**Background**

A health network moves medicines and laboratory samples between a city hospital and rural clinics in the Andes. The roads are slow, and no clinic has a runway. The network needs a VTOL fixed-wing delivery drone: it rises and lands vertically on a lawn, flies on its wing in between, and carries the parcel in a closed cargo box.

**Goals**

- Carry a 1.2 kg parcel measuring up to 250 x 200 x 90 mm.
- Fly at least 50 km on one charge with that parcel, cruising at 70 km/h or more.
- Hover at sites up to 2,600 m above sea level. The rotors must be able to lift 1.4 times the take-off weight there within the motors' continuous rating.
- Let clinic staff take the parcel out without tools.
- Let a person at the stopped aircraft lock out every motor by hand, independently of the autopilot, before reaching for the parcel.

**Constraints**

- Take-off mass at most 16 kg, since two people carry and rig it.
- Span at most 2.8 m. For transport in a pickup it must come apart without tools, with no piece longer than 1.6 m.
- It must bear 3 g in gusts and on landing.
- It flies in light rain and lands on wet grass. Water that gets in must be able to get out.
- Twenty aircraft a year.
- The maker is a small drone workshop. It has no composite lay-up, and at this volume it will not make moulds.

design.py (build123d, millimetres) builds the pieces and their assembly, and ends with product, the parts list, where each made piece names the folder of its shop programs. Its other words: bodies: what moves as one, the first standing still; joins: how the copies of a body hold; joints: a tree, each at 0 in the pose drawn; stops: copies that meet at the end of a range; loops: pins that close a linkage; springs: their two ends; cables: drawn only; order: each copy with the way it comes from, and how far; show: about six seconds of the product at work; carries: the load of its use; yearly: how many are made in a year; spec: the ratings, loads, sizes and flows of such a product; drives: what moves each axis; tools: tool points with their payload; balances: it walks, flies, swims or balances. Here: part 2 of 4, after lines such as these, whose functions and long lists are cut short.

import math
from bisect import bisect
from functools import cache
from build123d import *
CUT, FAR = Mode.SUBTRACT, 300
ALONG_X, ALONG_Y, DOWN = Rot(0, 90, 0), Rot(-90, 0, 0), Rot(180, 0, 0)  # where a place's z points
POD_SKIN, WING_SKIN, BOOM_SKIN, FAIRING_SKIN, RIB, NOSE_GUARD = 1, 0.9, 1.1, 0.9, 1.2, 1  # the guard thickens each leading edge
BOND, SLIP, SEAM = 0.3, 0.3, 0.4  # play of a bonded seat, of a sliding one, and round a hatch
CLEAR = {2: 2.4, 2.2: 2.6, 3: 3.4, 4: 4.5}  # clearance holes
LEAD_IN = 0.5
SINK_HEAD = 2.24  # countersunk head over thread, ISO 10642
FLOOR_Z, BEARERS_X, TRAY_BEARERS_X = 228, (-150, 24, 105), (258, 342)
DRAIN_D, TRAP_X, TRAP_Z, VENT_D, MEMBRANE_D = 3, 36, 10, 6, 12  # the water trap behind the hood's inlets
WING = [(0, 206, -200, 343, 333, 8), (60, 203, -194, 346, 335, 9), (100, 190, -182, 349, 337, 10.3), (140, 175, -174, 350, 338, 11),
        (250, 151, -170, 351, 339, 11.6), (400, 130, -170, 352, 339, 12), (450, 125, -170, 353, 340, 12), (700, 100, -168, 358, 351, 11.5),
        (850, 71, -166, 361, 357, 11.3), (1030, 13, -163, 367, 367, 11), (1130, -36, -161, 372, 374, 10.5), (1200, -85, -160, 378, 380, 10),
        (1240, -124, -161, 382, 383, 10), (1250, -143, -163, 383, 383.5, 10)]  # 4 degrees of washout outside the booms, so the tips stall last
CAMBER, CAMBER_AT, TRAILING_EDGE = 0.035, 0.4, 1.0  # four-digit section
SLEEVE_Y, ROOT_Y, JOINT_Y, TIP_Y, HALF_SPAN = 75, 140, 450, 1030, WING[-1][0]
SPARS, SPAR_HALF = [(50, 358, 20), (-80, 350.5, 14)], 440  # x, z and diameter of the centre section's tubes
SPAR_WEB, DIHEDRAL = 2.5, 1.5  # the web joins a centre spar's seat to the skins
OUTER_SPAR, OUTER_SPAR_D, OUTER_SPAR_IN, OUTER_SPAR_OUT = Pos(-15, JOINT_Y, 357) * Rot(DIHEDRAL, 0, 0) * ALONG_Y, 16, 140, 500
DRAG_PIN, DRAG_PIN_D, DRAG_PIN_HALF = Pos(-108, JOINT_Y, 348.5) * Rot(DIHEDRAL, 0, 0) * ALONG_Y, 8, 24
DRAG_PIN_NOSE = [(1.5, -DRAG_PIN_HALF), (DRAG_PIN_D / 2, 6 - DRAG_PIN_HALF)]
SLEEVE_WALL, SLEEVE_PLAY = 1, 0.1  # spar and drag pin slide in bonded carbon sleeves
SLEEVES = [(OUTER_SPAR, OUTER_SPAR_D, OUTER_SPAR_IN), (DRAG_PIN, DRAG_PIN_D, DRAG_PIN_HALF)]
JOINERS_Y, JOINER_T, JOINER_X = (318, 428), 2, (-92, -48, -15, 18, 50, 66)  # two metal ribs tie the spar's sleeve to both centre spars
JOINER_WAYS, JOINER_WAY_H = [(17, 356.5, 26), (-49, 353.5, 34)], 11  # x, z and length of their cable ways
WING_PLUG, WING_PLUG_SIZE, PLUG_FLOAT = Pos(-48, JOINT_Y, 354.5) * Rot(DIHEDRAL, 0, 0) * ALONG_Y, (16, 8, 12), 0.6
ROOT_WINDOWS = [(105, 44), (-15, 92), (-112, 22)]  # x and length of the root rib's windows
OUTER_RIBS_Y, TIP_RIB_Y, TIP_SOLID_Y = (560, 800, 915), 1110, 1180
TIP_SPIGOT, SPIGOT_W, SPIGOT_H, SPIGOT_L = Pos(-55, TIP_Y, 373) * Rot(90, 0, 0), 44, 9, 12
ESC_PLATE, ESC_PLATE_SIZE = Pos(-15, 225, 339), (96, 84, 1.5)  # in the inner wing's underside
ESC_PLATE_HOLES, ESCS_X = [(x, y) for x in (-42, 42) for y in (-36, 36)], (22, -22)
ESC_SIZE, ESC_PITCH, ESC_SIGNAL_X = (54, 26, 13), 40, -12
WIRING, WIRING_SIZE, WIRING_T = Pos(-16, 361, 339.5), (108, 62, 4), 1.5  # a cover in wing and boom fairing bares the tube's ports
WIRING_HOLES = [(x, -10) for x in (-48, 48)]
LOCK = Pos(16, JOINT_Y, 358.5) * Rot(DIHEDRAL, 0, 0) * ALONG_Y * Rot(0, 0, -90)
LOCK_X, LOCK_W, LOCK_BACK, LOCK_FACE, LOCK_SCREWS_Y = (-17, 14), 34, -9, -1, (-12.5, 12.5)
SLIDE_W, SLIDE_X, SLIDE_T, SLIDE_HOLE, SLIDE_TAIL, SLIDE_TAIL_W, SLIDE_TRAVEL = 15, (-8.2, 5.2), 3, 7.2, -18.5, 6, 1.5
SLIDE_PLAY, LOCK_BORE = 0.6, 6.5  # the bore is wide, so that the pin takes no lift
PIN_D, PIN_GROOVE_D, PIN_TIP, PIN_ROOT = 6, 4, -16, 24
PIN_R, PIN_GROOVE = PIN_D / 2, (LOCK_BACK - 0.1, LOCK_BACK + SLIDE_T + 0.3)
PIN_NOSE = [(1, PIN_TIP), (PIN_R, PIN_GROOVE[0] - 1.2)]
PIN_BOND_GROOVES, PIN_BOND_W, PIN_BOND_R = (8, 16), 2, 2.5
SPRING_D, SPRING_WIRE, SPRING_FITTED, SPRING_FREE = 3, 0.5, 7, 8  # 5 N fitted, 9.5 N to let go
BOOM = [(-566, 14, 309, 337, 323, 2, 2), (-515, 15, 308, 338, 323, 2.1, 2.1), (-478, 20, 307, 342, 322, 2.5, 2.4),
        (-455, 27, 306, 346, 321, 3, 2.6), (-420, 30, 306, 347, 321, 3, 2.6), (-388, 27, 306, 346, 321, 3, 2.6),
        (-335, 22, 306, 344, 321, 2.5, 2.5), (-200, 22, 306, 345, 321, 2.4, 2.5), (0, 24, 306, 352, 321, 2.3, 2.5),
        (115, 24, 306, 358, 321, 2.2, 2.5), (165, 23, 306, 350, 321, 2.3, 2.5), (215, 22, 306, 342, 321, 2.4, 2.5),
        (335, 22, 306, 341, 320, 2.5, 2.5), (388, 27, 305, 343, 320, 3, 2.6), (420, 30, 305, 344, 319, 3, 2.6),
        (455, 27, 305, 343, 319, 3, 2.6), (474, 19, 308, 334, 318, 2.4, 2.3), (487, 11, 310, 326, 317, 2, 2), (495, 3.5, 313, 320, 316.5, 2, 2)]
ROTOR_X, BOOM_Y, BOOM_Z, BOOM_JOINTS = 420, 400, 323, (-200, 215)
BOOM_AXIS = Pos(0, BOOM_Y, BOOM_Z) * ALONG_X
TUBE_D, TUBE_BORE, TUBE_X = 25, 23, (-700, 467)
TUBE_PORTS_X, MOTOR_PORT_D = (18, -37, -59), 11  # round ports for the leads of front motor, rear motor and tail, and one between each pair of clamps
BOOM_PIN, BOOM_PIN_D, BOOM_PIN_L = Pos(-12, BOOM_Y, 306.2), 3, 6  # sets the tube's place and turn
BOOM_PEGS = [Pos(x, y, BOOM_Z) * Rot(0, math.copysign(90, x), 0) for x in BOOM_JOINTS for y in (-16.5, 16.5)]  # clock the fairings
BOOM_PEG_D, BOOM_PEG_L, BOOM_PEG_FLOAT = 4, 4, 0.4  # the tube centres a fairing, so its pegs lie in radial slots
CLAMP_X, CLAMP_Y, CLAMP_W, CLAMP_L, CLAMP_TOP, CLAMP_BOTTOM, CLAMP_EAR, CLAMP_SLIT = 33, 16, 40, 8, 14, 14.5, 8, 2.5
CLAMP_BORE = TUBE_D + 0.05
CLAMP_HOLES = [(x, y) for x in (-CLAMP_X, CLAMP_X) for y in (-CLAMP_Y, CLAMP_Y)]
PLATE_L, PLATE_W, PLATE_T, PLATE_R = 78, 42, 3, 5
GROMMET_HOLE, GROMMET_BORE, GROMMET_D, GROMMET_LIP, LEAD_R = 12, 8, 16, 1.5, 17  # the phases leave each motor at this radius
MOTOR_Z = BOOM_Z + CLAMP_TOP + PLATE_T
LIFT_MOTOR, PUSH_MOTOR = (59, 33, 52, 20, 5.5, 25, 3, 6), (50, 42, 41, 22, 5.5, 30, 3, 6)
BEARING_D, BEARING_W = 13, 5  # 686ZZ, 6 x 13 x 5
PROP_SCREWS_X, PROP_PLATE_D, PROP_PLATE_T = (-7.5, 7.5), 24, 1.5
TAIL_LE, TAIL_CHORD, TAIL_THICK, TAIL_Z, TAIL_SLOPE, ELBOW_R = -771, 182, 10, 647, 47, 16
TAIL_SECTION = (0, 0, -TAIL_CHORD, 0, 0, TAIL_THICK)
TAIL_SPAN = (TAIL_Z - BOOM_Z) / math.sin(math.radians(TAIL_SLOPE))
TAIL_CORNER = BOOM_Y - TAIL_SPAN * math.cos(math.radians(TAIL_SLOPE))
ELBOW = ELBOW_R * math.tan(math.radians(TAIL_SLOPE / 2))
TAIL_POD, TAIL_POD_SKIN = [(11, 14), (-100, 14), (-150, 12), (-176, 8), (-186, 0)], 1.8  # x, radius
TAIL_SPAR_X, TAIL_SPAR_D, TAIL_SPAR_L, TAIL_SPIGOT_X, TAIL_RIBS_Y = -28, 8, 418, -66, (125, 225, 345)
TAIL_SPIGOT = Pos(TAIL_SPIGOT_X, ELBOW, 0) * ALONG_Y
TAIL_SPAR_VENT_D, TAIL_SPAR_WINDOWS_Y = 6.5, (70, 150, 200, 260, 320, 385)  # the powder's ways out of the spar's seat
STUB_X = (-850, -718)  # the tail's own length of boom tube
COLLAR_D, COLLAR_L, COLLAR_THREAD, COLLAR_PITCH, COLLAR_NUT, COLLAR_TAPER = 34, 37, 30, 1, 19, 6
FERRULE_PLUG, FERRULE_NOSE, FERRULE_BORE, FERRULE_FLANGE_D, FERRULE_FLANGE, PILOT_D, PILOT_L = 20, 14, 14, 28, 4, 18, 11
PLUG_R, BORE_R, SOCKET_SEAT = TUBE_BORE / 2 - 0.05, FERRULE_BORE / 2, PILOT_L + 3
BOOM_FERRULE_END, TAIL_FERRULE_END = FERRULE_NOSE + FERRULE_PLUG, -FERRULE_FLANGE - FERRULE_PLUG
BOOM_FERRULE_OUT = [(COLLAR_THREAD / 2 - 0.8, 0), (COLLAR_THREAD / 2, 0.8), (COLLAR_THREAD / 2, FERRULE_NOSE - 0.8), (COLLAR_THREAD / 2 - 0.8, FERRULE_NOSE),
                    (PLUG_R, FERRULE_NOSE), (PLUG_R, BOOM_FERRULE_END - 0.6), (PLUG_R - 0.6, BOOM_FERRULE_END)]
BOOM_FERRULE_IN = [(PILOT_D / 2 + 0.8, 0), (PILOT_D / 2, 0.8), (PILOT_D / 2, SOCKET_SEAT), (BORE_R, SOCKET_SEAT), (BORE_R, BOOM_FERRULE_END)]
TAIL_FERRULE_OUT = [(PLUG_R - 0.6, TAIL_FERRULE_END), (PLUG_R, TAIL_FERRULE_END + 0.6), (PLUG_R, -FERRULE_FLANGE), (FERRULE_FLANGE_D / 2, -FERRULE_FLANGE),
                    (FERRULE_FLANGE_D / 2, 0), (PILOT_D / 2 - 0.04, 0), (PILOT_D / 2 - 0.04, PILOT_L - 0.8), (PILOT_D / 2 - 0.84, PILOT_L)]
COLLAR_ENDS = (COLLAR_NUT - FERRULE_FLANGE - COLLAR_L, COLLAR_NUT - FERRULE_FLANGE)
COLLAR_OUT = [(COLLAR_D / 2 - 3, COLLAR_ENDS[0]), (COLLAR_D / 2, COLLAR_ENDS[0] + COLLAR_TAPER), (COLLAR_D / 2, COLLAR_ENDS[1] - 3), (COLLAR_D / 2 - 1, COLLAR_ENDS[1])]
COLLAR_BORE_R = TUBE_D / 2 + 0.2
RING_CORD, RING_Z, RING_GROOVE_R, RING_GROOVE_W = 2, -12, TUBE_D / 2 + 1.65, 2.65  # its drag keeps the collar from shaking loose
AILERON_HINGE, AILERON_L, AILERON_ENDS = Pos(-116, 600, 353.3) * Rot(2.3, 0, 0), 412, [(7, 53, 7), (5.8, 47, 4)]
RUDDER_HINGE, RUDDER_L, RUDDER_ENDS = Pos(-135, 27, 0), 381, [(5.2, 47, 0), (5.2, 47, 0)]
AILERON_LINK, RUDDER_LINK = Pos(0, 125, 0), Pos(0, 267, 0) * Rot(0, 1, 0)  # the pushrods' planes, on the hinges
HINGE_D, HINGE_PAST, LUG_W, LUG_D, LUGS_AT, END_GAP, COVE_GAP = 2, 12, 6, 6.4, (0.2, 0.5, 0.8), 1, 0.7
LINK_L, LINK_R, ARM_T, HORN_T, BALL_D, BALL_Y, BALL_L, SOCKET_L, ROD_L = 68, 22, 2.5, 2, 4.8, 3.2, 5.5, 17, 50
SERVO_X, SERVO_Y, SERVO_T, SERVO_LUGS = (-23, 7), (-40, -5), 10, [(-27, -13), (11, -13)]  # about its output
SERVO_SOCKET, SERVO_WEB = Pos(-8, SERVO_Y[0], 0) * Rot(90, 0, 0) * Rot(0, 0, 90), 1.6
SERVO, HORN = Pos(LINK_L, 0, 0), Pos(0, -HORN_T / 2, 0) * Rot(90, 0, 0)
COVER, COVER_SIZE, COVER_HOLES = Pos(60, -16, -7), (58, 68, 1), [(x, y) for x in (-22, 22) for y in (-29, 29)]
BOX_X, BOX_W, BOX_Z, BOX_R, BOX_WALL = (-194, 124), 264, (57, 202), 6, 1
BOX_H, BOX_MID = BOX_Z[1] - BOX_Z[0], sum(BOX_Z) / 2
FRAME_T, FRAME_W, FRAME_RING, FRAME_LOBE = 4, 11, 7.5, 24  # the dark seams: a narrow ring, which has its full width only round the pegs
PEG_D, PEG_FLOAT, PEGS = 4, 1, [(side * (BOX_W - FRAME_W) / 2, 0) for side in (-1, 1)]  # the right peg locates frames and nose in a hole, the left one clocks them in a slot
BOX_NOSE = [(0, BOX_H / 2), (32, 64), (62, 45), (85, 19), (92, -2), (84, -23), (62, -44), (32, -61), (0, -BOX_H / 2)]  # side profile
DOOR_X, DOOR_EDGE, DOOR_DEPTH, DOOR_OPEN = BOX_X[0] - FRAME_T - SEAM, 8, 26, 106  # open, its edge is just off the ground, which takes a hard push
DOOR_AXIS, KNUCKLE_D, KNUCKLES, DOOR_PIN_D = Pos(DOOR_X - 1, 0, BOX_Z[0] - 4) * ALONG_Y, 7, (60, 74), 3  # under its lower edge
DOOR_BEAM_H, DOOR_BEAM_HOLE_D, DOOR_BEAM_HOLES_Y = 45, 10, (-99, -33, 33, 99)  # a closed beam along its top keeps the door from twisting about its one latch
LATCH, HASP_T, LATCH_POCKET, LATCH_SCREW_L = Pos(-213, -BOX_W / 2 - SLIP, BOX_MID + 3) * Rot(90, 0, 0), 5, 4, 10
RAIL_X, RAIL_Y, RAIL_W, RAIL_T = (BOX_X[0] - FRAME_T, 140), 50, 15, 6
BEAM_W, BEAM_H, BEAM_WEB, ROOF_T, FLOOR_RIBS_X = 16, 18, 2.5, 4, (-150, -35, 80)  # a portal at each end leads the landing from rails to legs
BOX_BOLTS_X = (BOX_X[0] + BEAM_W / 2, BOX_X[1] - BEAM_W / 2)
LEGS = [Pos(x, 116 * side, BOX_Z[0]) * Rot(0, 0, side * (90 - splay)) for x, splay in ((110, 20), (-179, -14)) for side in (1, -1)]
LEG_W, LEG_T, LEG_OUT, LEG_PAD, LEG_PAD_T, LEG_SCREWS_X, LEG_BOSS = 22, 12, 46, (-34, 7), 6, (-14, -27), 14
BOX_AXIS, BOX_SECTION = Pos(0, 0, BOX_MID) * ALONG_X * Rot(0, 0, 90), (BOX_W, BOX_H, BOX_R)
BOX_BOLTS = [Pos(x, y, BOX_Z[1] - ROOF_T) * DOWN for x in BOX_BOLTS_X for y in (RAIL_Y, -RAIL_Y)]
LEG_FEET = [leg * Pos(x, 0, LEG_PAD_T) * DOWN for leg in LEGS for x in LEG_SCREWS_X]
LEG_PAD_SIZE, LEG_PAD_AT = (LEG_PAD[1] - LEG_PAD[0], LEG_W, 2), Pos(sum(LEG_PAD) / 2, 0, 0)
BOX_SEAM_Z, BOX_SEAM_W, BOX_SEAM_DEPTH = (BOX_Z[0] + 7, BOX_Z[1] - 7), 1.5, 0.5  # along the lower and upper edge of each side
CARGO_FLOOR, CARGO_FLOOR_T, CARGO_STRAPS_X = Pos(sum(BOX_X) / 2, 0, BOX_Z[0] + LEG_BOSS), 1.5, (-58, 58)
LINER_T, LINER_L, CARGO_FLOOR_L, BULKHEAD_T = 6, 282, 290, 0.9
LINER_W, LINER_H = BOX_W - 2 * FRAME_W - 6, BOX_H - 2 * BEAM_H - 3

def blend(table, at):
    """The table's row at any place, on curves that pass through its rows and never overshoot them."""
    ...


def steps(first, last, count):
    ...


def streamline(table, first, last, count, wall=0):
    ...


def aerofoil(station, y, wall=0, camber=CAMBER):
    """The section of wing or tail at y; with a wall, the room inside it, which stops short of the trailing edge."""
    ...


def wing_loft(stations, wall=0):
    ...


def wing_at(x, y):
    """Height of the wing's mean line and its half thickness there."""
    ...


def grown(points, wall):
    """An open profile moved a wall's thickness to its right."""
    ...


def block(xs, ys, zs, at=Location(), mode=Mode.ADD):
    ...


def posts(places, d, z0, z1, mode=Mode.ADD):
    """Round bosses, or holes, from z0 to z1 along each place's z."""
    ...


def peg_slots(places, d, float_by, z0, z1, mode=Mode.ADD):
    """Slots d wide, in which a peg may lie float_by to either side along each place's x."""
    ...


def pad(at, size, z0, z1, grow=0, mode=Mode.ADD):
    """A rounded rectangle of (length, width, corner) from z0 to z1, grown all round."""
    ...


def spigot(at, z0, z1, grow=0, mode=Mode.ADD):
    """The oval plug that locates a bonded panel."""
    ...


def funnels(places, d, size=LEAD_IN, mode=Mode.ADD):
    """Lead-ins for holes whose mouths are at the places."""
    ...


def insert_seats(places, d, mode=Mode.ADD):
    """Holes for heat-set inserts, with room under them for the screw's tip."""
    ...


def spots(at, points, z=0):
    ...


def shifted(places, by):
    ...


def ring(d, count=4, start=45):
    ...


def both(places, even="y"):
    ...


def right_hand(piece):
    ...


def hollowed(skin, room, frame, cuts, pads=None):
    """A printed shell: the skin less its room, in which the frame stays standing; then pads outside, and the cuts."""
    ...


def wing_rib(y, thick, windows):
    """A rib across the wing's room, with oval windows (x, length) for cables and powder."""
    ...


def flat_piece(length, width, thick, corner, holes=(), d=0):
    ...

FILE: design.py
# ---------------------------------------------------------------- Control surfaces and their bays

def flap_section(y, radius, chord, drop, wall=0):
    """A round nose about the hinge, and two flanks to the trailing edge."""
    back = Vector(-chord, 0, -drop)
    up, slant = Vector(-drop, 0, chord).normalized(), math.asin((radius - TRAILING_EDGE / 2) / back.length)
    at, way = Vector(0, y, 0), back.normalized()
    end = at + back - way * (wall / math.tan(slant))
    top, bottom = (at + (way * math.sin(slant) + up * side * math.cos(slant)) * (radius - wall) for side in (1, -1))
    corners = [bottom, end - up * TRAILING_EDGE / 2, end + up * TRAILING_EDGE / 2, top]
    return Wire([Edge.make_three_point_arc(top, at - way * (radius - wall), bottom), *(Edge.make_line(a, b) for a, b in zip(corners, corners[1:]))])


def flap(length, ends, link):
    skin, room = (Solid.make_loft([flap_section(y, *end, wall) for y, end in zip((wall, length - wall), ends)], ruled=True) for wall in (0, WING_SKIN))
    with BuildPart() as frame:
        for y in (0, length):
            block((-5, 10), (y - 6, y + 6), (-10, 10))
        for share in LUGS_AT:
            block((-5.2, 10), (share * length - LUG_W / 2 - 3, share * length + LUG_W / 2 + 3), (-10, 10))
        block((-22, -5), (-HORN_T - 2, 2), (-10, 10), link)
    with BuildPart() as cuts:
        for share in LUGS_AT:
            block((-4, 10), (share * length - LUG_W / 2 - 0.6, share * length + LUG_W / 2 + 0.6), (-10, 10))
        posts([ALONG_Y], HINGE_D + SLIP, -1, length + 1)
        for y, (_, chord, drop) in zip((0, length), ends):  # powder holes
            posts([Pos(-11, y, -11 * drop / chord) * ALONG_Y], 4.4, -3, 3)
        extrude(link * HORN * horn_outline(), amount=(HORN_T + BOND) / 2, both=True)
    return hollowed(skin, room, frame.part, cuts.part)


def cove(hinge, length, ends, wall=0):
    """The room that a control surface swings in; with a wall, what closes the panel round it."""
    def section(y, radius):
        reach, lip = radius + COVE_GAP + wall, 0.62 * radius + wall
        high = math.sqrt(reach ** 2 - lip ** 2)
        corners = [(lip, y, -high), (lip, y, -25), (-80, y, -25), (-80, y, 25), (lip, y, 25), (lip, y, high)]
        return hinge * Wire([Edge.make_three_point_arc(corners[-1], (reach, y, 0), corners[0]), *(Edge.make_line(a, b) for a, b in zip(corners, corners[1:]))])
    with BuildPart() as room:
        add(Solid.make_loft([section(y, end[0]) for y, end in zip((-END_GAP - wall, length + END_GAP + wall), ends)], ruled=True))
        if wall:
            posts([hinge * ALONG_Y], LUG_D, -HINGE_PAST - 2, length + 25)
        else:
            lugs = [hinge * Pos(0, share * length, 0) for share in LUGS_AT]
            posts(shifted(lugs, ALONG_Y), LUG_D, -LUG_W / 2, LUG_W / 2, CUT)
            for at in lugs:
                block((0, 12), (-LUG_W / 2, LUG_W / 2), (-2.4, 2.4), at, CUT)
    return room.part


def bay_frame(link, spar):
    """The seat of a servo's cover, and the bosses of both. Webs tie the servo's bosses to the cover's, and a rib ties them to cove and spar."""
    (back, y), (front, _) = SERVO_LUGS
    with BuildPart() as rib:
        block((5, spar), (y - SERVO_WEB / 2, y + SERVO_WEB / 2), (-25, 25), link)
        block((back - 6, front + 6), (y - 2, y + 2), (-30, 1), link * SERVO, CUT)
        block((SERVO_X[0] - 0.5, SERVO_X[1] + 0.5), (y - 2, y + 2), (0, SERVO_T / 2 + 0.5), link * SERVO, CUT)
        posts([link * Pos(24, y, 0) * ALONG_Y], 6, -2, 2, CUT)  # the lead's way
    add(rib.part)
    for x in (back - 2, front + 2):
        block((x - SERVO_WEB / 2, x + SERVO_WEB / 2), [COVER.position.Y + hole[1] for hole in COVER_HOLES[:2]], (1, 25), link * SERVO)
    pad(link * COVER, (*COVER_SIZE[:2], 4), -4, 2, grow=1.2)
    posts(spots(link * COVER, COVER_HOLES), 5.5, 0, 30)
    posts(spots(link * SERVO, SERVO_LUGS), 5.5, 1, 20)


def bay_cuts(link):
    pad(link * COVER, (*COVER_SIZE[:2], 4), -6, COVER_SIZE[2] / 2, grow=SLIP)
    pad(link * COVER, (COVER_SIZE[0] - 7, COVER_SIZE[1] - 17, 2), 0, 2.5)
    posts(spots(link * COVER, COVER_HOLES), 1.7, 0, 7.5)
    posts(spots(link * SERVO, SERVO_LUGS), 1.7, 0, 6.5)


def horn_outline():
    with BuildSketch() as outline:
        Polygon((-7, 0.5), (-20, -0.5), (-20, -8), (-3, -LINK_R - 3), (3.5, -LINK_R - 3), (3.5, 2 - LINK_R), (-7, -7), align=None)
        fillet(outline.vertices().filter_by_position(Axis.Y, -FAR, -LINK_R / 2), 2.5)
    return outline.sketch


def make_horn():
    with BuildPart() as horn:
        extrude(horn_outline(), amount=HORN_T / 2, both=True)
        posts([Pos(0, -LINK_R, 0)], 2, -HORN_T, HORN_T, CUT)
    return horn.part


def make_servo_cover():
    with BuildPart() as cover:
        with BuildSketch():
            RectangleRounded(*COVER_SIZE[:2], 4)
            with Locations(*COVER_HOLES):
                Circle(CLEAR[2.2] / 2, mode=CUT)
            with Locations((LINK_L - COVER.position.X, -COVER.position.Y - ARM_T / 2)):
                SlotOverall(22, 5.5, mode=CUT)
        extrude(amount=COVER_SIZE[2] / 2, both=True)
    return cover.part


@cache
def make_left_aileron():
    return flap(AILERON_L, AILERON_ENDS, AILERON_LINK)


def make_right_aileron():
    return right_hand(make_left_aileron())


@cache
def make_left_ruddervator():
    return flap(RUDDER_L, RUDDER_ENDS, RUDDER_LINK)


def make_right_ruddervator():
    return right_hand(make_left_ruddervator())


# ---------------------------------------------------------------- Wings

def plug_pocket(z0, z1, grow):
    pad(WING_PLUG, (*WING_PLUG_SIZE[:2], 1), z0, z1, grow=grow)


def joiner_outline(y, play=0):
    """A joiner rib's edge, flush with the wing's underside and just under its upper skin; with play, its slot."""
    xs = [JOINER_X[0] - play, *JOINER_X[1:-1], JOINER_X[-1] + play]
    sections = [wing_at(x, y) for x in JOINER_X]
    low = round(max(mean - half for mean, half in sections), 1) - 10 * play
    with BuildSketch() as outline:
        Polygon((xs[0], low), (xs[-1], low), *[(x, round(mean + half - WING_SKIN - 2 * BOND, 1) + play) for x, (mean, half) in zip(xs, sections)][::-1], align=None)
    return outline.sketch


def joiner_ways(lip=0):
    """The nylon's ways are smaller by a lip, which keeps the leads off the metal's edge."""
    with BuildSketch() as ways:
        for x, z, length in JOINER_WAYS:
            with Locations((x, z)):
                SlotOverall(length - 2 * lip, JOINER_WAY_H - 2 * lip)
    return ways.sketch


def joiner_place(y):
    return Pos(0, y, 0) * Rot(90, 0, 0)

def joiner_rib(y):
    """Drawn flat: its y is the height."""
    sleeve = OUTER_SPAR.position.X, round(OUTER_SPAR.position.Z - (JOINT_Y - y) * math.tan(math.radians(DIHEDRAL)), 2), OUTER_SPAR_D + 2 * SLEEVE_WALL
    with BuildPart() as rib:
        with BuildSketch():
            add(joiner_outline(y))
            add(joiner_ways(), mode=CUT)
            for x, z, d in (*SPARS, sleeve):
                with Locations((x, z)):
                    Circle((d + BOND) / 2, mode=CUT)
        extrude(amount=JOINER_T / 2, both=True)
    return rib.part


def make_inner_joiner_rib():
    return joiner_rib(JOINERS_Y[0])


def make_outer_joiner_rib():
    return joiner_rib(JOINERS_Y[1])


def wiring_room(grow=0, mode=Mode.ADD):
    """The wiring cover's outline, run down and inboard at 45 degrees, which is the way that it comes off."""
    length, width, corner = WIRING_SIZE
    with BuildSketch(Plane(WIRING).offset(WIRING_T)) as outline:
        RectangleRounded(length + 2 * grow, width + 2 * grow, corner + grow)
    extrude(outline.sketch, amount=30, dir=(0, -1, -1), mode=mode)


@cache
def boom_middle(wall=0):
    return Pos(0, BOOM_Y, 0) * streamline(BOOM, BOOM_JOINTS[0] + 3 * wall, BOOM_JOINTS[1] - 3 * wall, 29, wall * BOOM_SKIN / WING_SKIN)


@cache
def make_left_inner_wing():
    """The panel between fuselage and wing joint, with the middle of the boom's fairing under it."""
    def body(wall):
        with BuildPart() as solid:
            add(wing_loft(steps(ROOT_Y - wall, JOINT_Y + wall, 7), wall))
            add(boom_middle(wall))
        return solid.part
    plate_feet, lock_feet = shifted(spots(ESC_PLATE, ESC_PLATE_HOLES, ESC_PLATE_SIZE[2]), DOWN), [LOCK * Pos(0, y, LOCK_BACK) for y in LOCK_SCREWS_Y]
    cover_feet = shifted(spots(WIRING, WIRING_HOLES, WIRING_T), DOWN)
    with BuildPart() as frame:
        wing_rib(ROOT_Y, 4, ROOT_WINDOWS)
        wing_rib(JOINERS_Y[0], RIB, [(98, 40), (-114, 22)])
        for y in JOINERS_Y:  # the joiner ribs' pockets
            block((JOINER_X[0] - 2, JOINER_X[-1] + 2), (y - JOINER_T / 2 - 1, y + JOINER_T / 2 + 1), (BOOM_Z + 12, 2 * FAR))
            for xs in ((JOINER_X[0] - 7, SPARS[1][0] + 6), (SPARS[0][0] + 4, JOINER_X[-1] + 5)):  # blocks bridge the slot's ends
                block(xs, (y - 4.5, y + 4.5), (BOOM_Z + 12, 2 * FAR))
        wing_rib(JOINT_Y, 4, [(90, 26)])
        for x, z, d in SPARS:
            posts([Pos(x, 0, z) * ALONG_Y], d + 2.2, ROOT_Y - 2, JOINT_Y)
            block((x - SPAR_WEB / 2, x + SPAR_WEB / 2), (ROOT_Y - 2, JOINT_Y), (BOOM_Z + 8, z + 30))
            block((x - 2, x + 2), (BOOM_Y - 30, BOOM_Y + 30), (0, z))  # saddles that hang the boom tube on the spars
        for at, d, length in SLEEVES:
            posts([at], d + 2 * SLEEVE_WALL + 2.2, -length - 3, 1)
        block((-0.6, 0.6), (-22, 18), (-OUTER_SPAR_IN - 2, 1), OUTER_SPAR)
        posts([BOOM_PIN], 8, -2, 6)
        block((-WIRING_SIZE[0] / 2 - 2, WIRING_SIZE[0] / 2 + 2), (-WIRING_SIZE[1] / 2 - 3.5, 14), (-4, WIRING_T + 1.6), WIRING)
        block((-25, 25), (-LOCK_W / 2 - 1.6, LOCK_W / 2 + 1.6), (LOCK_BACK - 2, 2), LOCK)
        posts(lock_feet, 8.5, -7.5, 0)
        plug_pocket(-WING_PLUG_SIZE[2], 1, 1.5)
        pad(ESC_PLATE, (*ESC_PLATE_SIZE[:2], 5), -4, 3.2, grow=1.4)
        posts(plate_feet + cover_feet, 8, -7.5, 0)
    with BuildPart() as pads:
        with Locations(*[Pos(0, BOOM_Y, 0) * at * Pos(0, 0, -1) for at in BOOM_PEGS]):
            add(tube(BOOM_PEG_D, 0, 0, BOOM_PEG_L + 1, LEAD_IN))
    with BuildPart() as cuts:
        pad(WIRING, (WIRING_SIZE[0] - 6, WIRING_SIZE[1] - 6, 2), 0, WIRING_T + 2)
        posts(cover_feet, 10, -3, 0, CUT)
        wiring_room(SEAM)
        for y in JOINERS_Y:
            extrude(joiner_place(y) * joiner_outline(y, BOND), amount=(JOINER_T + BOND) / 2, both=True)
            extrude(joiner_place(y) * joiner_ways(0.8), amount=JOINER_T + 1, both=True)
        for x, z, d in SPARS:
            posts([Pos(x, 0, z) * ALONG_Y], d + BOND, ROOT_Y - 3, SPAR_HALF + 1)
            posts([Pos(x, 0, z) * ALONG_Y], d - 4, SPAR_HALF, JOINT_Y + 1)
        posts([BOOM_AXIS], TUBE_D + BOND, -FAR, FAR)
        posts([BOOM_PIN], BOOM_PIN_D + BOND, -3, 7)
        for at, d, length in SLEEVES:
            posts([at], d + 2 * SLEEVE_WALL + BOND, -length - SEAM, 2)
        block((-30, LOCK_X[1] + SLIP), (-LOCK_W / 2 - SLIP, LOCK_W / 2 + SLIP), (LOCK_BACK, 3), LOCK)
        posts([LOCK], PIN_D + 1, PIN_TIP - 1, 0)
        plug_pocket(-WING_PLUG_SIZE[2] - 1, 2, BOND / 2)
        pad(ESC_PLATE, (*ESC_PLATE_SIZE[:2], 5), -6, ESC_PLATE_SIZE[2], grow=SLIP)
        pad(ESC_PLATE, (76, 68, 4), 0, 4)
        insert_seats(plate_feet + lock_feet + cover_feet, 3)
    return hollowed(body(0), body(WING_SKIN), frame.part, cuts.part, pads.part)


def make_right_inner_wing():
    return right_hand(make_left_inner_wing())


@cache
def make_left_wiring_cover():
    """A piece of the wing's underside with the flank of the boom's fairing."""
    with BuildPart() as cover:
        add(boom_middle())
        pad(WIRING, WIRING_SIZE, 0, WIRING_T + 2, grow=3)
        add(boom_middle(WING_SKIN), mode=CUT)
        wiring_room(mode=Mode.INTERSECT)
        posts(spots(WIRING, WIRING_HOLES), CLEAR[3], -1, WIRING_T, CUT)
    return cover.part


def make_right_wiring_cover():
    return right_hand(make_left_wiring_cover())


@cache
def make_left_outer_wing():
    link = AILERON_HINGE * AILERON_LINK
    with BuildPart() as frame:
        wing_rib(JOINT_Y, 4, [(75, 44), (-80, 18)])
        for y in OUTER_RIBS_Y:
            nose = blend(WING, y)[1]
            wing_rib(y, RIB, [(nose / 2 - 6, nose * 0.55), (-62, 52)])
        wing_rib(TIP_Y, 3.2, [])
        posts([OUTER_SPAR], OUTER_SPAR_D + 2.2, -2, OUTER_SPAR_OUT + 3)
        block((-0.5, 0.5), (-25, 25), (-2, OUTER_SPAR_OUT + 3), OUTER_SPAR)
        posts([DRAG_PIN], DRAG_PIN_D + 3, -2, DRAG_PIN_HALF + 2)
        posts([LOCK], PIN_D + 4, -2, PIN_ROOT + 3)
        block((-25, 25), (-0.6, 0.6), (-2, PIN_ROOT + 3), LOCK)
        plug_pocket(-2, WING_PLUG_SIZE[2], 1.5)
        spigot(TIP_SPIGOT, -2, SPIGOT_L, grow=1.3)
        add(cove(AILERON_HINGE, AILERON_L, AILERON_ENDS, RIB))
        bay_frame(link, OUTER_SPAR.position.X - AILERON_HINGE.position.X)
    with BuildPart() as cuts:
        add(cove(AILERON_HINGE, AILERON_L, AILERON_ENDS))
        posts([AILERON_HINGE * ALONG_Y], HINGE_D + BOND, -HINGE_PAST, AILERON_L + 30)
        posts([OUTER_SPAR], OUTER_SPAR_D + BOND, -3, OUTER_SPAR_OUT)
        posts([OUTER_SPAR], OUTER_SPAR_D - 4, 0, OUTER_SPAR_OUT + 4)
        posts([DRAG_PIN], DRAG_PIN_D + BOND, -3, DRAG_PIN_HALF)
        posts([LOCK], PIN_D + BOND, -3, PIN_ROOT + 1)  # both pins and the plug are bonded with the wing latched, which sets them
        plug_pocket(-3, WING_PLUG_SIZE[2] + 1, BOND / 2)
        spigot(TIP_SPIGOT, -3, SPIGOT_L + 1, grow=BOND / 2)
        bay_cuts(link)
    skin, room = (wing_loft(steps(JOINT_Y - wall, TIP_Y + wall, 8), wall) for wall in (0, WING_SKIN))
    return hollowed(skin, room, frame.part, cuts.part)


def make_right_outer_wing():
    return right_hand(make_left_outer_wing())


@cache
def make_left_wing_tip():
    with BuildPart() as frame:
        wing_rib(TIP_RIB_Y, RIB, [(-75, 46)])
    with BuildPart() as pads:
        spigot(TIP_SPIGOT, -1, SPIGOT_L)
    with BuildPart() as cuts:
        spigot(TIP_SPIGOT, -3, SPIGOT_L + 1, grow=-RIB)
    return hollowed(wing_loft(steps(TIP_Y, HALF_SPAN, 12)), wing_loft(steps(TIP_Y + 1.6, TIP_SOLID_Y, 9), WING_SKIN), frame.part, cuts.part, pads.part)


def make_right_wing_tip():
    return right_hand(make_left_wing_tip())


def make_controller_plate():
    """Closes the bay in the inner wing, and cools the two lift controllers that it carries."""
    return flat_piece(*ESC_PLATE_SIZE, 5, ESC_PLATE_HOLES + [(x, side * ESC_PITCH / 2) for x in ESCS_X for side in (-1, 1)], CLEAR[3])


def lock_channel():
    """What is milled out of the housing's back: the slide's room, its tail's, and the spring's."""
    with BuildSketch() as channel:
        with Locations(((sum(SLIDE_X) + SLIDE_TRAVEL) / 2, 0)):
            RectangleRounded(SLIDE_X[1] - SLIDE_X[0] + SLIDE_TRAVEL, SLIDE_W + SLIDE_PLAY, 1.4)
        with Locations((LOCK_X[0], 0)):
            RectangleRounded(24, SLIDE_TAIL_W + SLIDE_PLAY, 1.4)
        with Locations((SLIDE_X[1] + SPRING_FITTED / 2 - 1, 0)):
            Rectangle(SPRING_FITTED, SPRING_D + 0.4)
        with Locations((SLIDE_X[1] + SPRING_FITTED - 1.4, 0)):
            SlotOverall(6.4, 2.8, rotation=90)
    return channel.sketch


def make_lock_housing():
    with BuildPart() as housing:
        with BuildSketch(Plane.XY.offset(LOCK_BACK)):
            with Locations((sum(LOCK_X) / 2, 0)):
                RectangleRounded(LOCK_X[1] - LOCK_X[0], LOCK_W, 2)
        extrude(amount=LOCK_FACE - LOCK_BACK)
        extrude(Pos(0, 0, LOCK_BACK) * lock_channel(), amount=SLIDE_T + 0.2, mode=CUT)
        with Locations((0, 0, LOCK_FACE)):
            CounterSinkHole(LOCK_BORE / 2, LOCK_BORE / 2 + 0.8, counter_sink_angle=90)
        with Locations(*[(0, y, LOCK_FACE) for y in LOCK_SCREWS_Y]):
            CounterSinkHole(CLEAR[3] / 2, 3 * SINK_HEAD / 2, counter_sink_angle=90)
    return housing.part


def make_lock_slide():
    """The spring holds the hole's upper edge in the pin's groove; a finger on the tail centres the hole."""
    with BuildPart() as slide:
        with BuildSketch():
            with Locations((sum(SLIDE_X) / 2, 0)):
                RectangleRounded(SLIDE_X[1] - SLIDE_X[0], SLIDE_W, 1.5)
            with Locations((SLIDE_TAIL / 2, 0)):
                RectangleRounded(-SLIDE_TAIL, SLIDE_TAIL_W, 1.5)
            with Locations((-SLIDE_TRAVEL, 0)):
                Circle(SLIDE_HOLE / 2, mode=CUT)
        extrude(amount=SLIDE_T)
    return slide.part


def turned(profile):
    with BuildPart() as piece:
        with BuildSketch(Plane.XZ):
            Polygon(*profile, align=None)
        revolve(axis=Axis.Z)
    return piece.part


def make_lock_pin():
    with BuildPart() as pin:
        add(turned([(0, PIN_TIP), *PIN_NOSE, (PIN_R, PIN_ROOT - 0.5), (PIN_R - 0.5, PIN_ROOT), (0, PIN_ROOT)]))
        for radius, z0, z1 in [(PIN_GROOVE_D / 2, *PIN_GROOVE), *[(PIN_BOND_R, z, z + PIN_BOND_W) for z in PIN_BOND_GROOVES]]:
            add(tube(PIN_D + 1, 2 * radius, z0, z1), mode=CUT)
    return pin.part


def make_drag_pin():
    radius = DRAG_PIN_D / 2
    with BuildPart() as pin:
        add(turned([(0, -DRAG_PIN_HALF), *DRAG_PIN_NOSE, (radius, DRAG_PIN_HALF - LEAD_IN), (radius - LEAD_IN, DRAG_PIN_HALF), (0, DRAG_PIN_HALF)]))
    return pin.part


def make_lock_spring():
    return tube(SPRING_D, SPRING_D - 2 * SPRING_WIRE, 0, SPRING_FITTED)


# ---------------------------------------------------------------- Booms

def fairing(ends, motor_x, room_ends):
    """A boom's nose or tail: it is bonded on the tube by its rings and clocked by two pegs. Its ledge levels the motor plate, and its slots hold the clamps."""
    motor, axis = Pos(motor_x, 0, MOTOR_Z), Pos(0, 0, BOOM_Z) * ALONG_X
    with BuildPart() as frame:
        for x in (motor_x - math.copysign(dx, motor_x) for dx in (44, 125)):
            block((x - 1, x + 1), (-FAR, FAR), (0, 2 * FAR))
        pad(motor, (PLATE_L, 70, 5), -PLATE_T - 2, 20, grow=2)
        for x in (-CLAMP_X, CLAMP_X):  # the clamps lie on these while the tube is pushed through
            block((x - 2, x + 2), (-5, 5), (-50, BOOM_Z - CLAMP_BOTTOM - MOTOR_Z), motor)
    with BuildPart() as cuts:
        posts([axis], TUBE_D + BOND, TUBE_X[0], TUBE_X[1] + 1)
        peg_slots(shifted(BOOM_PEGS, Rot(0, 0, 90)), BOOM_PEG_D + BOND, BOOM_PEG_FLOAT, -1, BOOM_PEG_L + 1)
        pad(motor, (PLATE_L, PLATE_W, PLATE_R), -PLATE_T - SLIP / 2, 30, grow=SLIP)
        pad(motor, (2 * CLAMP_X, PLATE_W - 8, 2), -PLATE_T - 4, 0)
        for x in (-CLAMP_X, CLAMP_X):
            pad(motor * Pos(x, 0, 0), (CLAMP_L, CLAMP_W, 0), -PLATE_T - 4, 0, grow=SLIP)
        posts([motor], LIFT_MOTOR[0] + 3, -SLIP, 30)
        posts([Pos(motor_x, 0, BOOM_Z)], DRAIN_D, -22, -CLAMP_BOTTOM)  # drain
    return hollowed(streamline(BOOM, *ends, 41), streamline(BOOM, *room_ends, 53, FAIRING_SKIN), frame.part, cuts.part)


def make_boom_nose():
    return fairing((BOOM_JOINTS[1], BOOM[-1][0]), ROTOR_X, (BOOM_JOINTS[1] + 3, 478))


def make_boom_tail():
    return fairing((BOOM[0][0], BOOM_JOINTS[0]), -ROTOR_X, (-500, BOOM_JOINTS[0] - 3))


def clamp_outline():
    flank = [(6, -CLAMP_BOTTOM), (13, -CLAMP_EAR), (CLAMP_W / 2, -CLAMP_EAR), (CLAMP_W / 2, CLAMP_TOP)]
    with BuildSketch() as outline:
        Polygon(*flank, *[(-x, y) for x, y in flank[::-1]], align=None)
        fillet([v for v in outline.vertices() if abs(v.X) < CLAMP_Y], 3.5)
        Circle(CLAMP_BORE / 2, mode=CUT)
    return outline.sketch


def make_tube_clamp():
    """A slit collar, drawn flat: the tube runs along its z. The motor plate's screws draw it shut."""
    screws = [Pos(x, 0, 0) * ALONG_Y for x in (-CLAMP_Y, CLAMP_Y)]
    with BuildPart() as clamp:
        extrude(clamp_outline(), amount=CLAMP_L / 2, both=True)
        funnels([at * Pos(0, 0, CLAMP_L / 2) for at in (Location(), DOWN)], CLAMP_BORE, mode=CUT)
        block((0, CLAMP_W), (-CLAMP_SLIT / 2, CLAMP_SLIT / 2), (-CLAMP_L, CLAMP_L), mode=CUT)
        posts(screws, CLEAR[3], 0, CLAMP_TOP, CUT)
        posts(screws, 3, -CLAMP_EAR - 1, 0, CUT)
    return clamp.part


def make_motor_plate():
    with BuildPart() as plate:
        with BuildSketch():
            RectangleRounded(PLATE_L, PLATE_W, PLATE_R)
            Circle(5.5, mode=CUT)
            with Locations(*CLAMP_HOLES):
                Circle(CLEAR[3] / 2, mode=CUT)
            with Locations((-LEAD_R, 0), (LEAD_R, 0)):
                Circle(GROMMET_HOLE / 2, mode=CUT)
        extrude(amount=PLATE_T)
        with Locations(*shifted(spots(Location(), ring(LIFT_MOTOR[5])), DOWN)):
            CounterSinkHole(CLEAR[3] / 2, 3 * SINK_HEAD / 2, counter_sink_angle=90)
    return plate.part


def make_propeller_plate():
    with BuildPart() as plate:
        with BuildSketch():
            Circle(PROP_PLATE_D / 2)
            with Locations(*[(x, 0) for x in PROP_SCREWS_X]):
                Circle(CLEAR[3] / 2, mode=CUT)
        extrude(amount=PROP_PLATE_T)
    return plate.part


def make_boom_ferrule():
    return turned(BOOM_FERRULE_OUT + BOOM_FERRULE_IN[::-1])


def make_tail_ferrule():
    return turned(TAIL_FERRULE_OUT + [(BORE_R, PILOT_L), (BORE_R, TAIL_FERRULE_END)])


def make_tail_collar():
    """A union nut: its shoulder draws the tail's ferrule against the boom's."""
    with BuildPart() as collar:
        add(turned(COLLAR_OUT + [(COLLAR_THREAD / 2, COLLAR_ENDS[1]), (COLLAR_THREAD / 2, -FERRULE_FLANGE), (COLLAR_BORE_R, -FERRULE_FLANGE), (COLLAR_BORE_R, COLLAR_ENDS[0])]))
        posts([Pos(0, 0, RING_Z)], 2 * RING_GROOVE_R, -RING_GROOVE_W / 2, RING_GROOVE_W / 2, CUT)
    return collar.part


# ---------------------------------------------------------------- Tail

def tail_face(y, wall=0):
    return Face(aerofoil(TAIL_SECTION, y, wall, camber=0))


@cache
def make_left_tail_panel():
    socket, link, stub_end = Pos(0, TAIL_SPAN, 0), RUDDER_HINGE * RUDDER_LINK, STUB_X[0] - TAIL_LE

    def body(wall):
        skin = TAIL_POD_SKIN * bool(wall)
        profile = [(x + skin * (r == 0), max(r - skin, 0)) for x, r in TAIL_POD]
        with BuildPart() as solid:
            with BuildSketch(Plane(socket)):
                with BuildLine():
                    Polyline(profile[-1], (profile[0][0], 0), *profile[:2])
                    Spline(*profile[1:], tangents=((-1, 0), (0, -1)))
                make_face()
            revolve(axis=Axis(socket.position, (1, 0, 0)), revolution_arc=360)
            extrude(tail_face(ELBOW - wall, wall), amount=TAIL_SPAN - ELBOW - 2 + wall, dir=(0, 1, 0))
        return solid.part
    with BuildPart() as frame:
        for y in TAIL_RIBS_Y:
            block((-FAR, 10), (y - RIB / 2, y + RIB / 2), (-20, 20))
            pad(Pos(-76, y, 0) * ALONG_Y, (66, 9, 4), -2, 2, mode=CUT)
            posts([Pos(-13, y, 0) * ALONG_Y], 6, -2, 2, CUT)
        block((-FAR, 10), (0, ELBOW + 1.6), (-20, 20))
        spigot(TAIL_SPIGOT, -1, SPIGOT_L, grow=1.3)
        posts([Pos(TAIL_SPAR_X, 0, 0) * ALONG_Y], TAIL_SPAR_D + 2.2, 0, TAIL_SPAN)
        block((TAIL_SPAR_X - 0.5, TAIL_SPAR_X + 0.5), (0, TAIL_SPAN), (-20, 20))
        posts([socket * ALONG_X], 2 * TAIL_POD[0][1] + 1, stub_end - 5, 20)
        add(cove(RUDDER_HINGE, RUDDER_L, RUDDER_ENDS, RIB))
        bay_frame(link, TAIL_SPAR_X - RUDDER_HINGE.position.X)
    with BuildPart() as cuts:
        add(cove(RUDDER_HINGE, RUDDER_L, RUDDER_ENDS))
        posts([RUDDER_HINGE * ALONG_Y], HINGE_D + BOND, -30, RUDDER_L + HINGE_PAST)
        posts([Pos(TAIL_SPAR_X, ELBOW, 0) * ALONG_Y], TAIL_SPAR_D + BOND, -1, TAIL_SPAR_L)
        posts([Pos(TAIL_SPAR_X, 0, 0) * ALONG_Y], TAIL_SPAR_VENT_D, TAIL_SPAR_L, TAIL_SPAN)
        posts([Pos(TAIL_SPAR_X, y, 0) * ALONG_X for y in TAIL_SPAR_WINDOWS_Y], 5, -6, 6)
        posts([Pos(-13, ELBOW, 0) * ALONG_Y], 6, -1, 3)
        spigot(TAIL_SPIGOT, -2, SPIGOT_L + 1, grow=BOND / 2)
        posts([socket * ALONG_X], TUBE_D + BOND, stub_end, 21)
        posts([socket * ALONG_X], TUBE_BORE - 3, stub_end - 6, 0)
        bay_cuts(link)
    return hollowed(body(0), body(WING_SKIN), frame.part, cuts.part)


def make_right_tail_panel():
    return right_hand(make_left_tail_panel())


def make_tail_bridge():
    """The flat top, with an elbow and a spigot for each panel."""
    def body(wall):
        with BuildPart() as solid:
            extrude(tail_face(ELBOW - TAIL_CORNER, wall), amount=2 * (TAIL_CORNER - ELBOW), dir=(0, 1, 0))
            for side in (1, -1):
                y = side * (TAIL_CORNER - ELBOW)
                revolve(tail_face(y, wall), axis=Axis((0, y, -ELBOW_R), (-side, 0, 0)), revolution_arc=TAIL_SLOPE - 12 * bool(wall))
        return solid.part
    ends = both([Pos(0, TAIL_CORNER, 0) * Rot(-TAIL_SLOPE, 0, 0) * TAIL_SPIGOT])
    with BuildPart() as frame:
        block((TAIL_SPAR_X - 0.5, TAIL_SPAR_X + 0.5), (-70, 70), (-20, 20))
        block((-111, -110), (-70, 70), (-20, 20))
    with BuildPart() as pads:
        for at in ends:
            spigot(at, -1, SPIGOT_L)
    with BuildPart() as cuts:
        for at in ends:
            spigot(at, -5, SPIGOT_L + 1, grow=-RIB)
    return hollowed(body(0), body(WING_SKIN), frame.part, cuts.part, pads.part)

# ---------------------------------------------------------------- Cargo box

def make_box_body():
    with BuildPart() as frame:
        for x0, x1 in ((BOX_X[0] - 2, BOX_X[0] + 2), (BOX_X[1] - 2, BOX_X[1] + 2)):  # flanges for the frames
            pad(BOX_AXIS, BOX_SECTION, x0, x1)
            pad(BOX_AXIS, BOX_SECTION, x0, x1, grow=-FRAME_W + 1, mode=CUT)
        for end, inward in zip(BOX_X, (1, -1)):  # a channel under the roof, and a web over the floor from leg to leg
            web = (end + inward * (BEAM_W - BEAM_WEB), end + inward * BEAM_W)
            block((end - inward * 2, web[1]), (-FAR, FAR), (BOX_Z[1] - ROOF_T, FAR))
            for xs in ((end - 2, end + 2), web):
                block(xs, (-FAR, FAR), (BOX_Z[1] - BEAM_H, FAR))
            block(web, (-FAR, FAR), (0, BOX_Z[0] + LEG_BOSS))
        for x in FLOOR_RIBS_X:
            block((x - RIB / 2, x + RIB / 2), (-FAR, FAR), (0, BOX_Z[0] + LEG_BOSS))
        for side in (1, -1):  # ribs behind the door's hinge
            block((BOX_X[0], BOX_X[0] + BEAM_W), [side * y for y in KNUCKLES], (0, BOX_Z[0] + FRAME_W - 1))
            block((BOX_X[0], FLOOR_RIBS_X[1]), [side * sum(KNUCKLES) / 2 + y for y in (-1, 1)], (0, BOX_Z[0] + FRAME_W - 1))
            for z in BOX_SEAM_Z:  # beads behind the seams
                block(BOX_X, (side * (BOX_W / 2 - BOX_WALL - BOX_SEAM_DEPTH), side * FAR), (z - 2, z + 2))
        for leg in LEGS:
            pad(leg * LEG_PAD_AT, LEG_PAD_SIZE, 0, LEG_PAD_T + 2.5, grow=2.5)
        posts(LEG_FEET, 9, LEG_PAD_T - LEG_BOSS, 0)
    with BuildPart() as box:
        pad(BOX_AXIS, BOX_SECTION, *BOX_X)
    with BuildPart() as room:
        pad(BOX_AXIS, BOX_SECTION, BOX_X[0] - 1, BOX_X[1] + 1, grow=-BOX_WALL)
    with BuildPart() as pads:
        posts(spots(BOX_AXIS, PEGS), PEG_D, BOX_X[0] - FRAME_T + 0.5, BOX_X[0] + 1)
        posts(spots(BOX_AXIS, PEGS), PEG_D, BOX_X[1] - 1, BOX_X[1] + FRAME_T + 3)
        for side in (1, -1):  # the hinge's lugs; their heels stop the door
            zs = [side * z for z in KNUCKLES]
            posts([DOOR_AXIS], KNUCKLE_D, *zs)
            block((0, 18), (-3.5, 3), zs, DOOR_AXIS)
            block((6, 18), (-4.5, 0), zs, DOOR_AXIS)
            block((-4, 3), (1, 8), zs, DOOR_AXIS * Rot(0, 0, 90 - DOOR_OPEN))
        pad(LATCH * Pos(10, 0, 0), (34, 14, 6), 0, HASP_T - 2)  # the hasp
        posts([LATCH], 10, 0, HASP_T)
        block((20, 25), (-5, 5), (-SLIP - 0.5, 0), LATCH)
    with BuildPart() as cuts:
        for side in (1, -1):
            for z in BOX_SEAM_Z:
                block(BOX_X, (side * (BOX_W / 2 - BOX_SEAM_DEPTH), side * FAR), (z - BOX_SEAM_W / 2, z + BOX_SEAM_W / 2))
        posts(BOX_BOLTS, CLEAR[4], -ROOF_T - 1, 1)
        posts(BOX_BOLTS, 9, BOX_H - 8, BOX_H)  # the driver's way to the bolts; they drain the box too
        for leg in LEGS:
            pad(leg * LEG_PAD_AT, LEG_PAD_SIZE, -1, LEG_PAD_T, grow=BOND)
        insert_seats(LEG_FEET, 3)
        posts([DOOR_AXIS], DOOR_PIN_D + BOND, 2 - KNUCKLES[1], KNUCKLES[1] + 1)
        insert_seats([LATCH * Pos(0, 0, HASP_T)], 3)
    return hollowed(box.part, room.part, frame.part, cuts.part, pads.part)


def make_box_frame():
    with BuildPart() as frame:
        with BuildSketch() as outline:
            RectangleRounded(*BOX_SECTION)
            RectangleRounded(BOX_W - 2 * FRAME_RING, BOX_H - 2 * FRAME_RING, 4, mode=CUT)
            with Locations(*PEGS):
                Rectangle(FRAME_W, FRAME_LOBE)
            fillet([v for v in outline.vertices() if abs(v.Y) < FRAME_LOBE and abs(v.X) < BOX_W / 2 - 1], 1.5)
            with Locations(PEGS[0]):
                Circle((PEG_D + BOND) / 2, mode=CUT)
            with Locations(PEGS[1]):
                SlotCenterToCenter(2 * PEG_FLOAT, PEG_D + BOND, mode=CUT)
        extrude(amount=FRAME_T)
    return frame.part


def box_cap(profile, wall):
    """The nose's side profile, run across the box, with rounded edges."""
    with BuildPart() as cap:
        with BuildSketch(Plane.XZ):
            with BuildLine():
                curve = grown(profile, wall)
                Spline(*curve)
                Polyline(curve[-1], (-20, curve[-1][1]), (-20, curve[0][1]), curve[0])
            make_face()
        extrude(amount=BOX_W / 2 - wall, both=True)
        fillet([e for e in cap.edges().filter_by(GeomType.BSPLINE)], BOX_R - wall)
    return cap.part


def make_box_nose():
    section = ALONG_X * Rot(0, 0, 90)
    with BuildPart() as frame:
        block((-30, 2), (-FAR, FAR), (-FAR, FAR))
        pad(section, BOX_SECTION, BULKHEAD_T, 3, grow=-FRAME_W + 1, mode=CUT)
        for y in (-40, 40):  # the ribbed bulkhead keeps the parcel out of the nose
            block((0, 10), (y - RIB / 2, y + RIB / 2), (-FAR, FAR))
    with BuildPart() as cuts:
        block((-30, 0), (-FAR, FAR), (-FAR, FAR))
        posts(spots(section, [(y, z) for y in (-80, 0, 80) for z in (-26, 26)]), 36, -1, 2)
        posts(spots(section, PEGS[:1]), PEG_D + BOND, -1, 3.5)
        peg_slots(spots(section, PEGS[1:]), PEG_D + BOND, PEG_FLOAT, -1, 3.5)
    profile = [(-8, BOX_H / 2 + 1), *BOX_NOSE, (-8, -BOX_H / 2 - 2)]
    return hollowed(box_cap(profile, 0), box_cap(profile, BOX_WALL), frame.part, cuts.part)


def make_box_door():
    def body(wall):
        back, half = DOOR_X - DOOR_EDGE + wall, BOX_H / 2 - wall
        with BuildPart() as solid:
            with BuildSketch(Plane.XZ):
                with BuildLine():
                    Polyline((back, BOX_MID + half), (DOOR_X + wall, BOX_MID + half), (DOOR_X + wall, BOX_MID - half), (back, BOX_MID - half))
                    ThreePointArc((back, BOX_MID - half), (DOOR_X - DOOR_DEPTH + wall, BOX_MID), (back, BOX_MID + half))
                make_face()
            extrude(amount=BOX_W / 2, both=True)
            pad(BOX_AXIS, BOX_SECTION, -FAR, 0, grow=-wall, mode=Mode.INTERSECT)
        return solid.part
    beam = Pos(DOOR_X, 0, BOX_Z[1] - DOOR_BEAM_H)
    with BuildPart() as frame:
        block((-FAR, 0), (-FAR, FAR), (0, FAR), beam)
        block((-FAR, -BOX_WALL), (-FAR, FAR), (BOX_WALL, FAR), beam, CUT)
        posts([LATCH], 9, -8, 0)
        for y in (-sum(KNUCKLES) / 2, sum(KNUCKLES) / 2):  # ribs and a sill take the push of the stops
            block((-FAR, DOOR_X), (y - 2.5, y + 2.5), (0, BOX_MID - 30))
            block((-FAR, DOOR_X - 3), (y - RIB / 2, y + RIB / 2), (0, FAR))
        block((-FAR, DOOR_X), (-KNUCKLES[1] - 4, KNUCKLES[1] + 4), (0, BOX_Z[0] + 8))
    with BuildPart() as pads:
        reach = KNUCKLES[0] - SLIP
        posts([DOOR_AXIS], KNUCKLE_D, -reach, reach)
        block((-7, 1), (-4.5, 0), (-reach, reach), DOOR_AXIS)
    with BuildPart() as cuts:
        posts([DOOR_AXIS], DOOR_PIN_D + SLIP, -FAR, FAR)
        posts(spots(beam, [(BOX_WALL - DOOR_DEPTH / 2, y) for y in DOOR_BEAM_HOLES_Y]), DOOR_BEAM_HOLE_D, -1, BOX_WALL + 1)  # powder and water leave the beam here
        posts([LATCH], 3 + BOND, -LATCH_POCKET, 1)  # the thumb screw's tip bears on its floor
        funnels([LATCH * Pos(0, 0, -SLIP)], 3 + BOND, 1)
    return hollowed(body(0), body(BOX_WALL), frame.part, cuts.part, pads.part)


def make_leg():
    """Its x points outward; the pad lies in a pocket of the box's floor."""
    with BuildPart() as leg:
        with BuildSketch(Plane.XZ):
            with BuildLine():
                half, foot = LEG_T / 2, -BOX_Z[0]
                RadiusArc((half, 0), (LEG_OUT + half + 2, foot), -110)
                Line((LEG_OUT + half + 2, foot), (LEG_OUT - half - 2, foot))
                RadiusArc((LEG_OUT - half - 2, foot), (-half, 0), 110)
                Line((-half, 0), (half, 0))
            make_face()
        extrude(amount=LEG_W / 2, both=True)
        fillet(leg.edges().filter_by(GeomType.CIRCLE), 3)
        pad(LEG_PAD_AT, LEG_PAD_SIZE, 0, LEG_PAD_T)
        posts([Pos(x, 0, 0) for x in LEG_SCREWS_X], CLEAR[3], 0, LEG_PAD_T, CUT)
    return leg.part


def make_rail():
    with BuildPart() as rail:
        with BuildSketch():
            with Locations((sum(RAIL_X) / 2, 0)):
                RectangleRounded(RAIL_X[1] - RAIL_X[0], RAIL_W, 5)
            with Locations(*[(sum(BEARERS_X[:2]) / 2 + side * 37, 0) for side in (-1, 1)]):
                SlotOverall(64, 7, mode=CUT)
            with Locations((sum(BEARERS_X[1:]) / 2, 0)):
                SlotOverall(56, 7, mode=CUT)
        extrude(amount=RAIL_T)
        with Locations(*[Pos(x, 0, 0) * DOWN for x in BEARERS_X]):
            CounterSinkHole(CLEAR[4] / 2, 4 * SINK_HEAD / 2, counter_sink_angle=90)
        posts([Pos(x, 0, 0) for x in BOX_BOLTS_X], 4, 0, RAIL_T, CUT)
    return rail.part


def make_cargo_floor():
    """Lies on the box's ribs and end webs, and carries the liner and the parcel."""
    holes = [(x + dx, y) for x in CARGO_STRAPS_X for dx in (-30, 30) for y in steps(-90, 90, 5)]
    return flat_piece(CARGO_FLOOR_L, LINER_W, CARGO_FLOOR_T, 3, holes, 30)


def make_end_liner():
    return flat_piece(LINER_W, LINER_H, LINER_T, 3)


def make_floor_liner():
    return flat_piece(LINER_L, LINER_W, LINER_T, 3)


def make_side_liner():
    return flat_piece(LINER_L, LINER_H, LINER_T, 3)


# ---------------------------------------------------------------- Bought pieces

def tube(d, bore, z0, z1, lead_in=0):
    with BuildPart() as piece:
        posts([Location()], d, z0, z1)
        if lead_in:
            chamfer(piece.edges().filter_by(GeomType.CIRCLE), lead_in)
        if bore:
            posts([Location()], bore, z0, z1, CUT)
    return piece.part


def sleeve(d, length):
    with BuildPart() as piece:
        add(tube(d + 2 * SLEEVE_WALL, d + SLEEVE_PLAY, -length - SEAM, -SEAM))
        funnels([Pos(0, 0, -SEAM)], d + SLEEVE_PLAY, mode=CUT)
    return piece.part


def make_boom_tube():
    """Its z runs forward and its -x up; the tube's maker drills it. No hole lies within 6 of a clamp."""
    with BuildPart() as boom:
        add(tube(TUBE_D, TUBE_BORE, *TUBE_X, LEAD_IN))
        posts([Pos(0, 0, x) * ALONG_X for x in TUBE_PORTS_X], GROMMET_HOLE, -TUBE_D, 0, CUT)
        posts([Pos(0, 0, side * (ROTOR_X - LEAD_R)) * ALONG_X for side in (1, -1)], MOTOR_PORT_D, -TUBE_D, 0, CUT)
        posts([Pos(0, 0, BOOM_PIN.position.X) * ALONG_X], BOOM_PIN_D + 0.1, 0, TUBE_D, CUT)
    return boom.part


def screw(kind, d, length):
    """ISO 7380 button, ISO 4762 cap and ISO 10642 countersunk heads, and the pan head of a tapping screw."""
    r = d / 2
    head = {"button": [(r, 0), (1.9 * r, 0), (1.9 * r, 0.1 * d), (1.6 * r, 0.33 * d), (0.8 * r, 0.55 * d)], "cap": [(r, 0), (r + 0.9, 0), (r + 0.9, d)],
            "sunk": [(r, -(SINK_HEAD - 1) * r), (SINK_HEAD * r, 0)], "tapping": [(r, 0), (1.9 * r, 0), (1.9 * r, 0.48 * d), (1.3 * r, 0.83 * d)]}[kind]
    top = head[-1][1]
    tip = [(0.2, -length), (r, 0.8 * d - length)] if kind == "tapping" else [(0.77 * r, -length), (r, 0.12 * d - length)]
    with BuildPart() as piece:
        add(turned([(0, -length), *tip, *head, (0, top)]))
        with BuildSketch(Plane.XY.offset(top)):
            RegularPolygon(0.33 * d, 6, major_radius=False)
        extrude(amount=-0.4 * d, mode=CUT)
    return piece.part


def hexagon(across_flats, bore, height):
    with BuildPart() as piece:
        with BuildSketch():
            RegularPolygon(across_flats / 2, 6, major_radius=False)
            Circle(bore / 2, mode=CUT)
        extrude(amount=height)
    return piece.part


def make_lock_nut():
    """ISO 4032 M3."""
    with BuildPart() as nut:
        add(hexagon(5.5, 3, 2.4))
        add(turned([(0, 0), (2.7, 0), (3.2, 0.35), (3.2, 2.05), (2.7, 2.4), (0, 2.4)]), mode=Mode.INTERSECT)
    return nut.part


def motor_base(motor):
    """Four arms with tapped holes, and the tube that carries bearings and stator."""
    d, height, stator, _, base, circle, thread, shaft = motor
    with BuildPart() as piece:
        with BuildSketch():
            Circle(d / 2 - 4)
            with PolarLocations(LEAD_R + 6, 4):
                SlotCenterToCenter(12, GROMMET_D + SEAM, mode=CUT)
            with Locations(*ring(circle)):
                Circle(thread / 2, mode=CUT)
        extrude(amount=base)
        posts([Location()], BEARING_D + 4, 0, height - 6)
        posts([Location()], shaft + 4, 0, height, CUT)
        for z in bearing_heights(motor):
            posts([Pos(0, 0, z)], BEARING_D, 0 if z > 5 else -z, BEARING_W, CUT)
    return piece.part


def bearing_heights(motor):
    return 1.5, motor[1] - 6 - BEARING_W


def motor_windings(motor):
    _, height, stator, stack, base = motor[:5]
    with BuildPart() as piece:
        low, high = base + 1, height - 4.5
        posts([Pos(0, 0, (low + high) / 2)], stator, -stack / 2, stack / 2)
        posts([Location()], stator - 3, low, high)
        posts([Location()], BEARING_D + 4, 0, height, CUT)
        with PolarLocations(stator * 0.44, 12):
            Box(stator * 0.3, 1.6, 2 * height, mode=CUT)
    return piece.part


def motor_bell(motor, stud, holes=()):
    """Magnet ring, spoked top, shaft with its clip, and the propeller's seat."""
    d, height, stator, _, base, _, _, shaft = motor
    with BuildPart() as piece:
        add(turned([(0, 0.3), (shaft / 2 + 1.5, 0.3), (shaft / 2 + 1.5, 1.3), (shaft / 2 - 0.02, 1.3), (shaft / 2 - 0.02, height - 5.8), (BEARING_D / 2 - 2, height - 5.8),
                    (BEARING_D / 2 - 2, height - 4), (stator / 2 + 0.3, height - 4), (stator / 2 + 0.3, base - 1.5), (d / 2 - 3.6, base - 1.5), (d / 2 - 3.6, 2), (d / 2, 2),
                    (d / 2, height - 3), (d / 2 - 2, height - 1), (12, height - 1), (12, height), (shaft / 2, height), (shaft / 2, height + stud), (0, height + stud)]))
        with BuildSketch(Plane.XY.offset(height)):
            with PolarLocations(stator / 4 + 6, 6, 30):
                RectangleRounded(stator / 2 - 14, stator * 0.22, 2, mode=Mode.ADD)
        extrude(amount=-4.2, mode=CUT)
        if holes:
            posts(spots(Pos(0, 0, height), holes), 3, -4, 0, CUT)
    return piece.part


def propeller(sizes, sense, bore, holes=()):
    """Two twisted blades along x; with sense 1 it pulls toward +z when it turns anticlockwise about z."""
    d, pitch, widest, hub_d, hub_h = sizes
    sections = []
    for share, width, thick in ((0.04, 0.42, 28), (0.15, 0.55, 19), (0.27, 0.88, 11), (0.4, 1, 8), (0.6, 0.88, 7), (0.8, 0.66, 6), (0.93, 0.44, 6), (1, 0.2, 8)):
        twist = math.degrees(math.atan(pitch / (math.pi * d * share))) * min(share / 0.36, 1) ** 1.6
        chord = width * widest
        at = Pos(share * d / 2, 0, hub_h / 2 + 4 * share) * Rot(sense * twist, 0, 0) * Rot(0, 0, 90 * sense)
        sections.append(at * aerofoil((0, 0.45 * chord, -0.55 * chord, 0, 0, thick), 0))
    blade = Solid.make_loft(sections)
    with BuildPart() as prop:
        posts([Location()], hub_d, 0, hub_h)
        with PolarLocations(0, 2):
            add(blade)
        posts([Location()], bore, -1, hub_h + 1, CUT)
        if holes:
            posts(spots(Location(), holes), 3.2, -1, hub_h + 1, CUT)
    return prop.part


def keyed_socket(at, width):
    block((-2, 2), (-width / 2, width / 2), (-4, 1), at, CUT)
    block((2, 2.8), (-1, 1), (-4, 1), at, CUT)
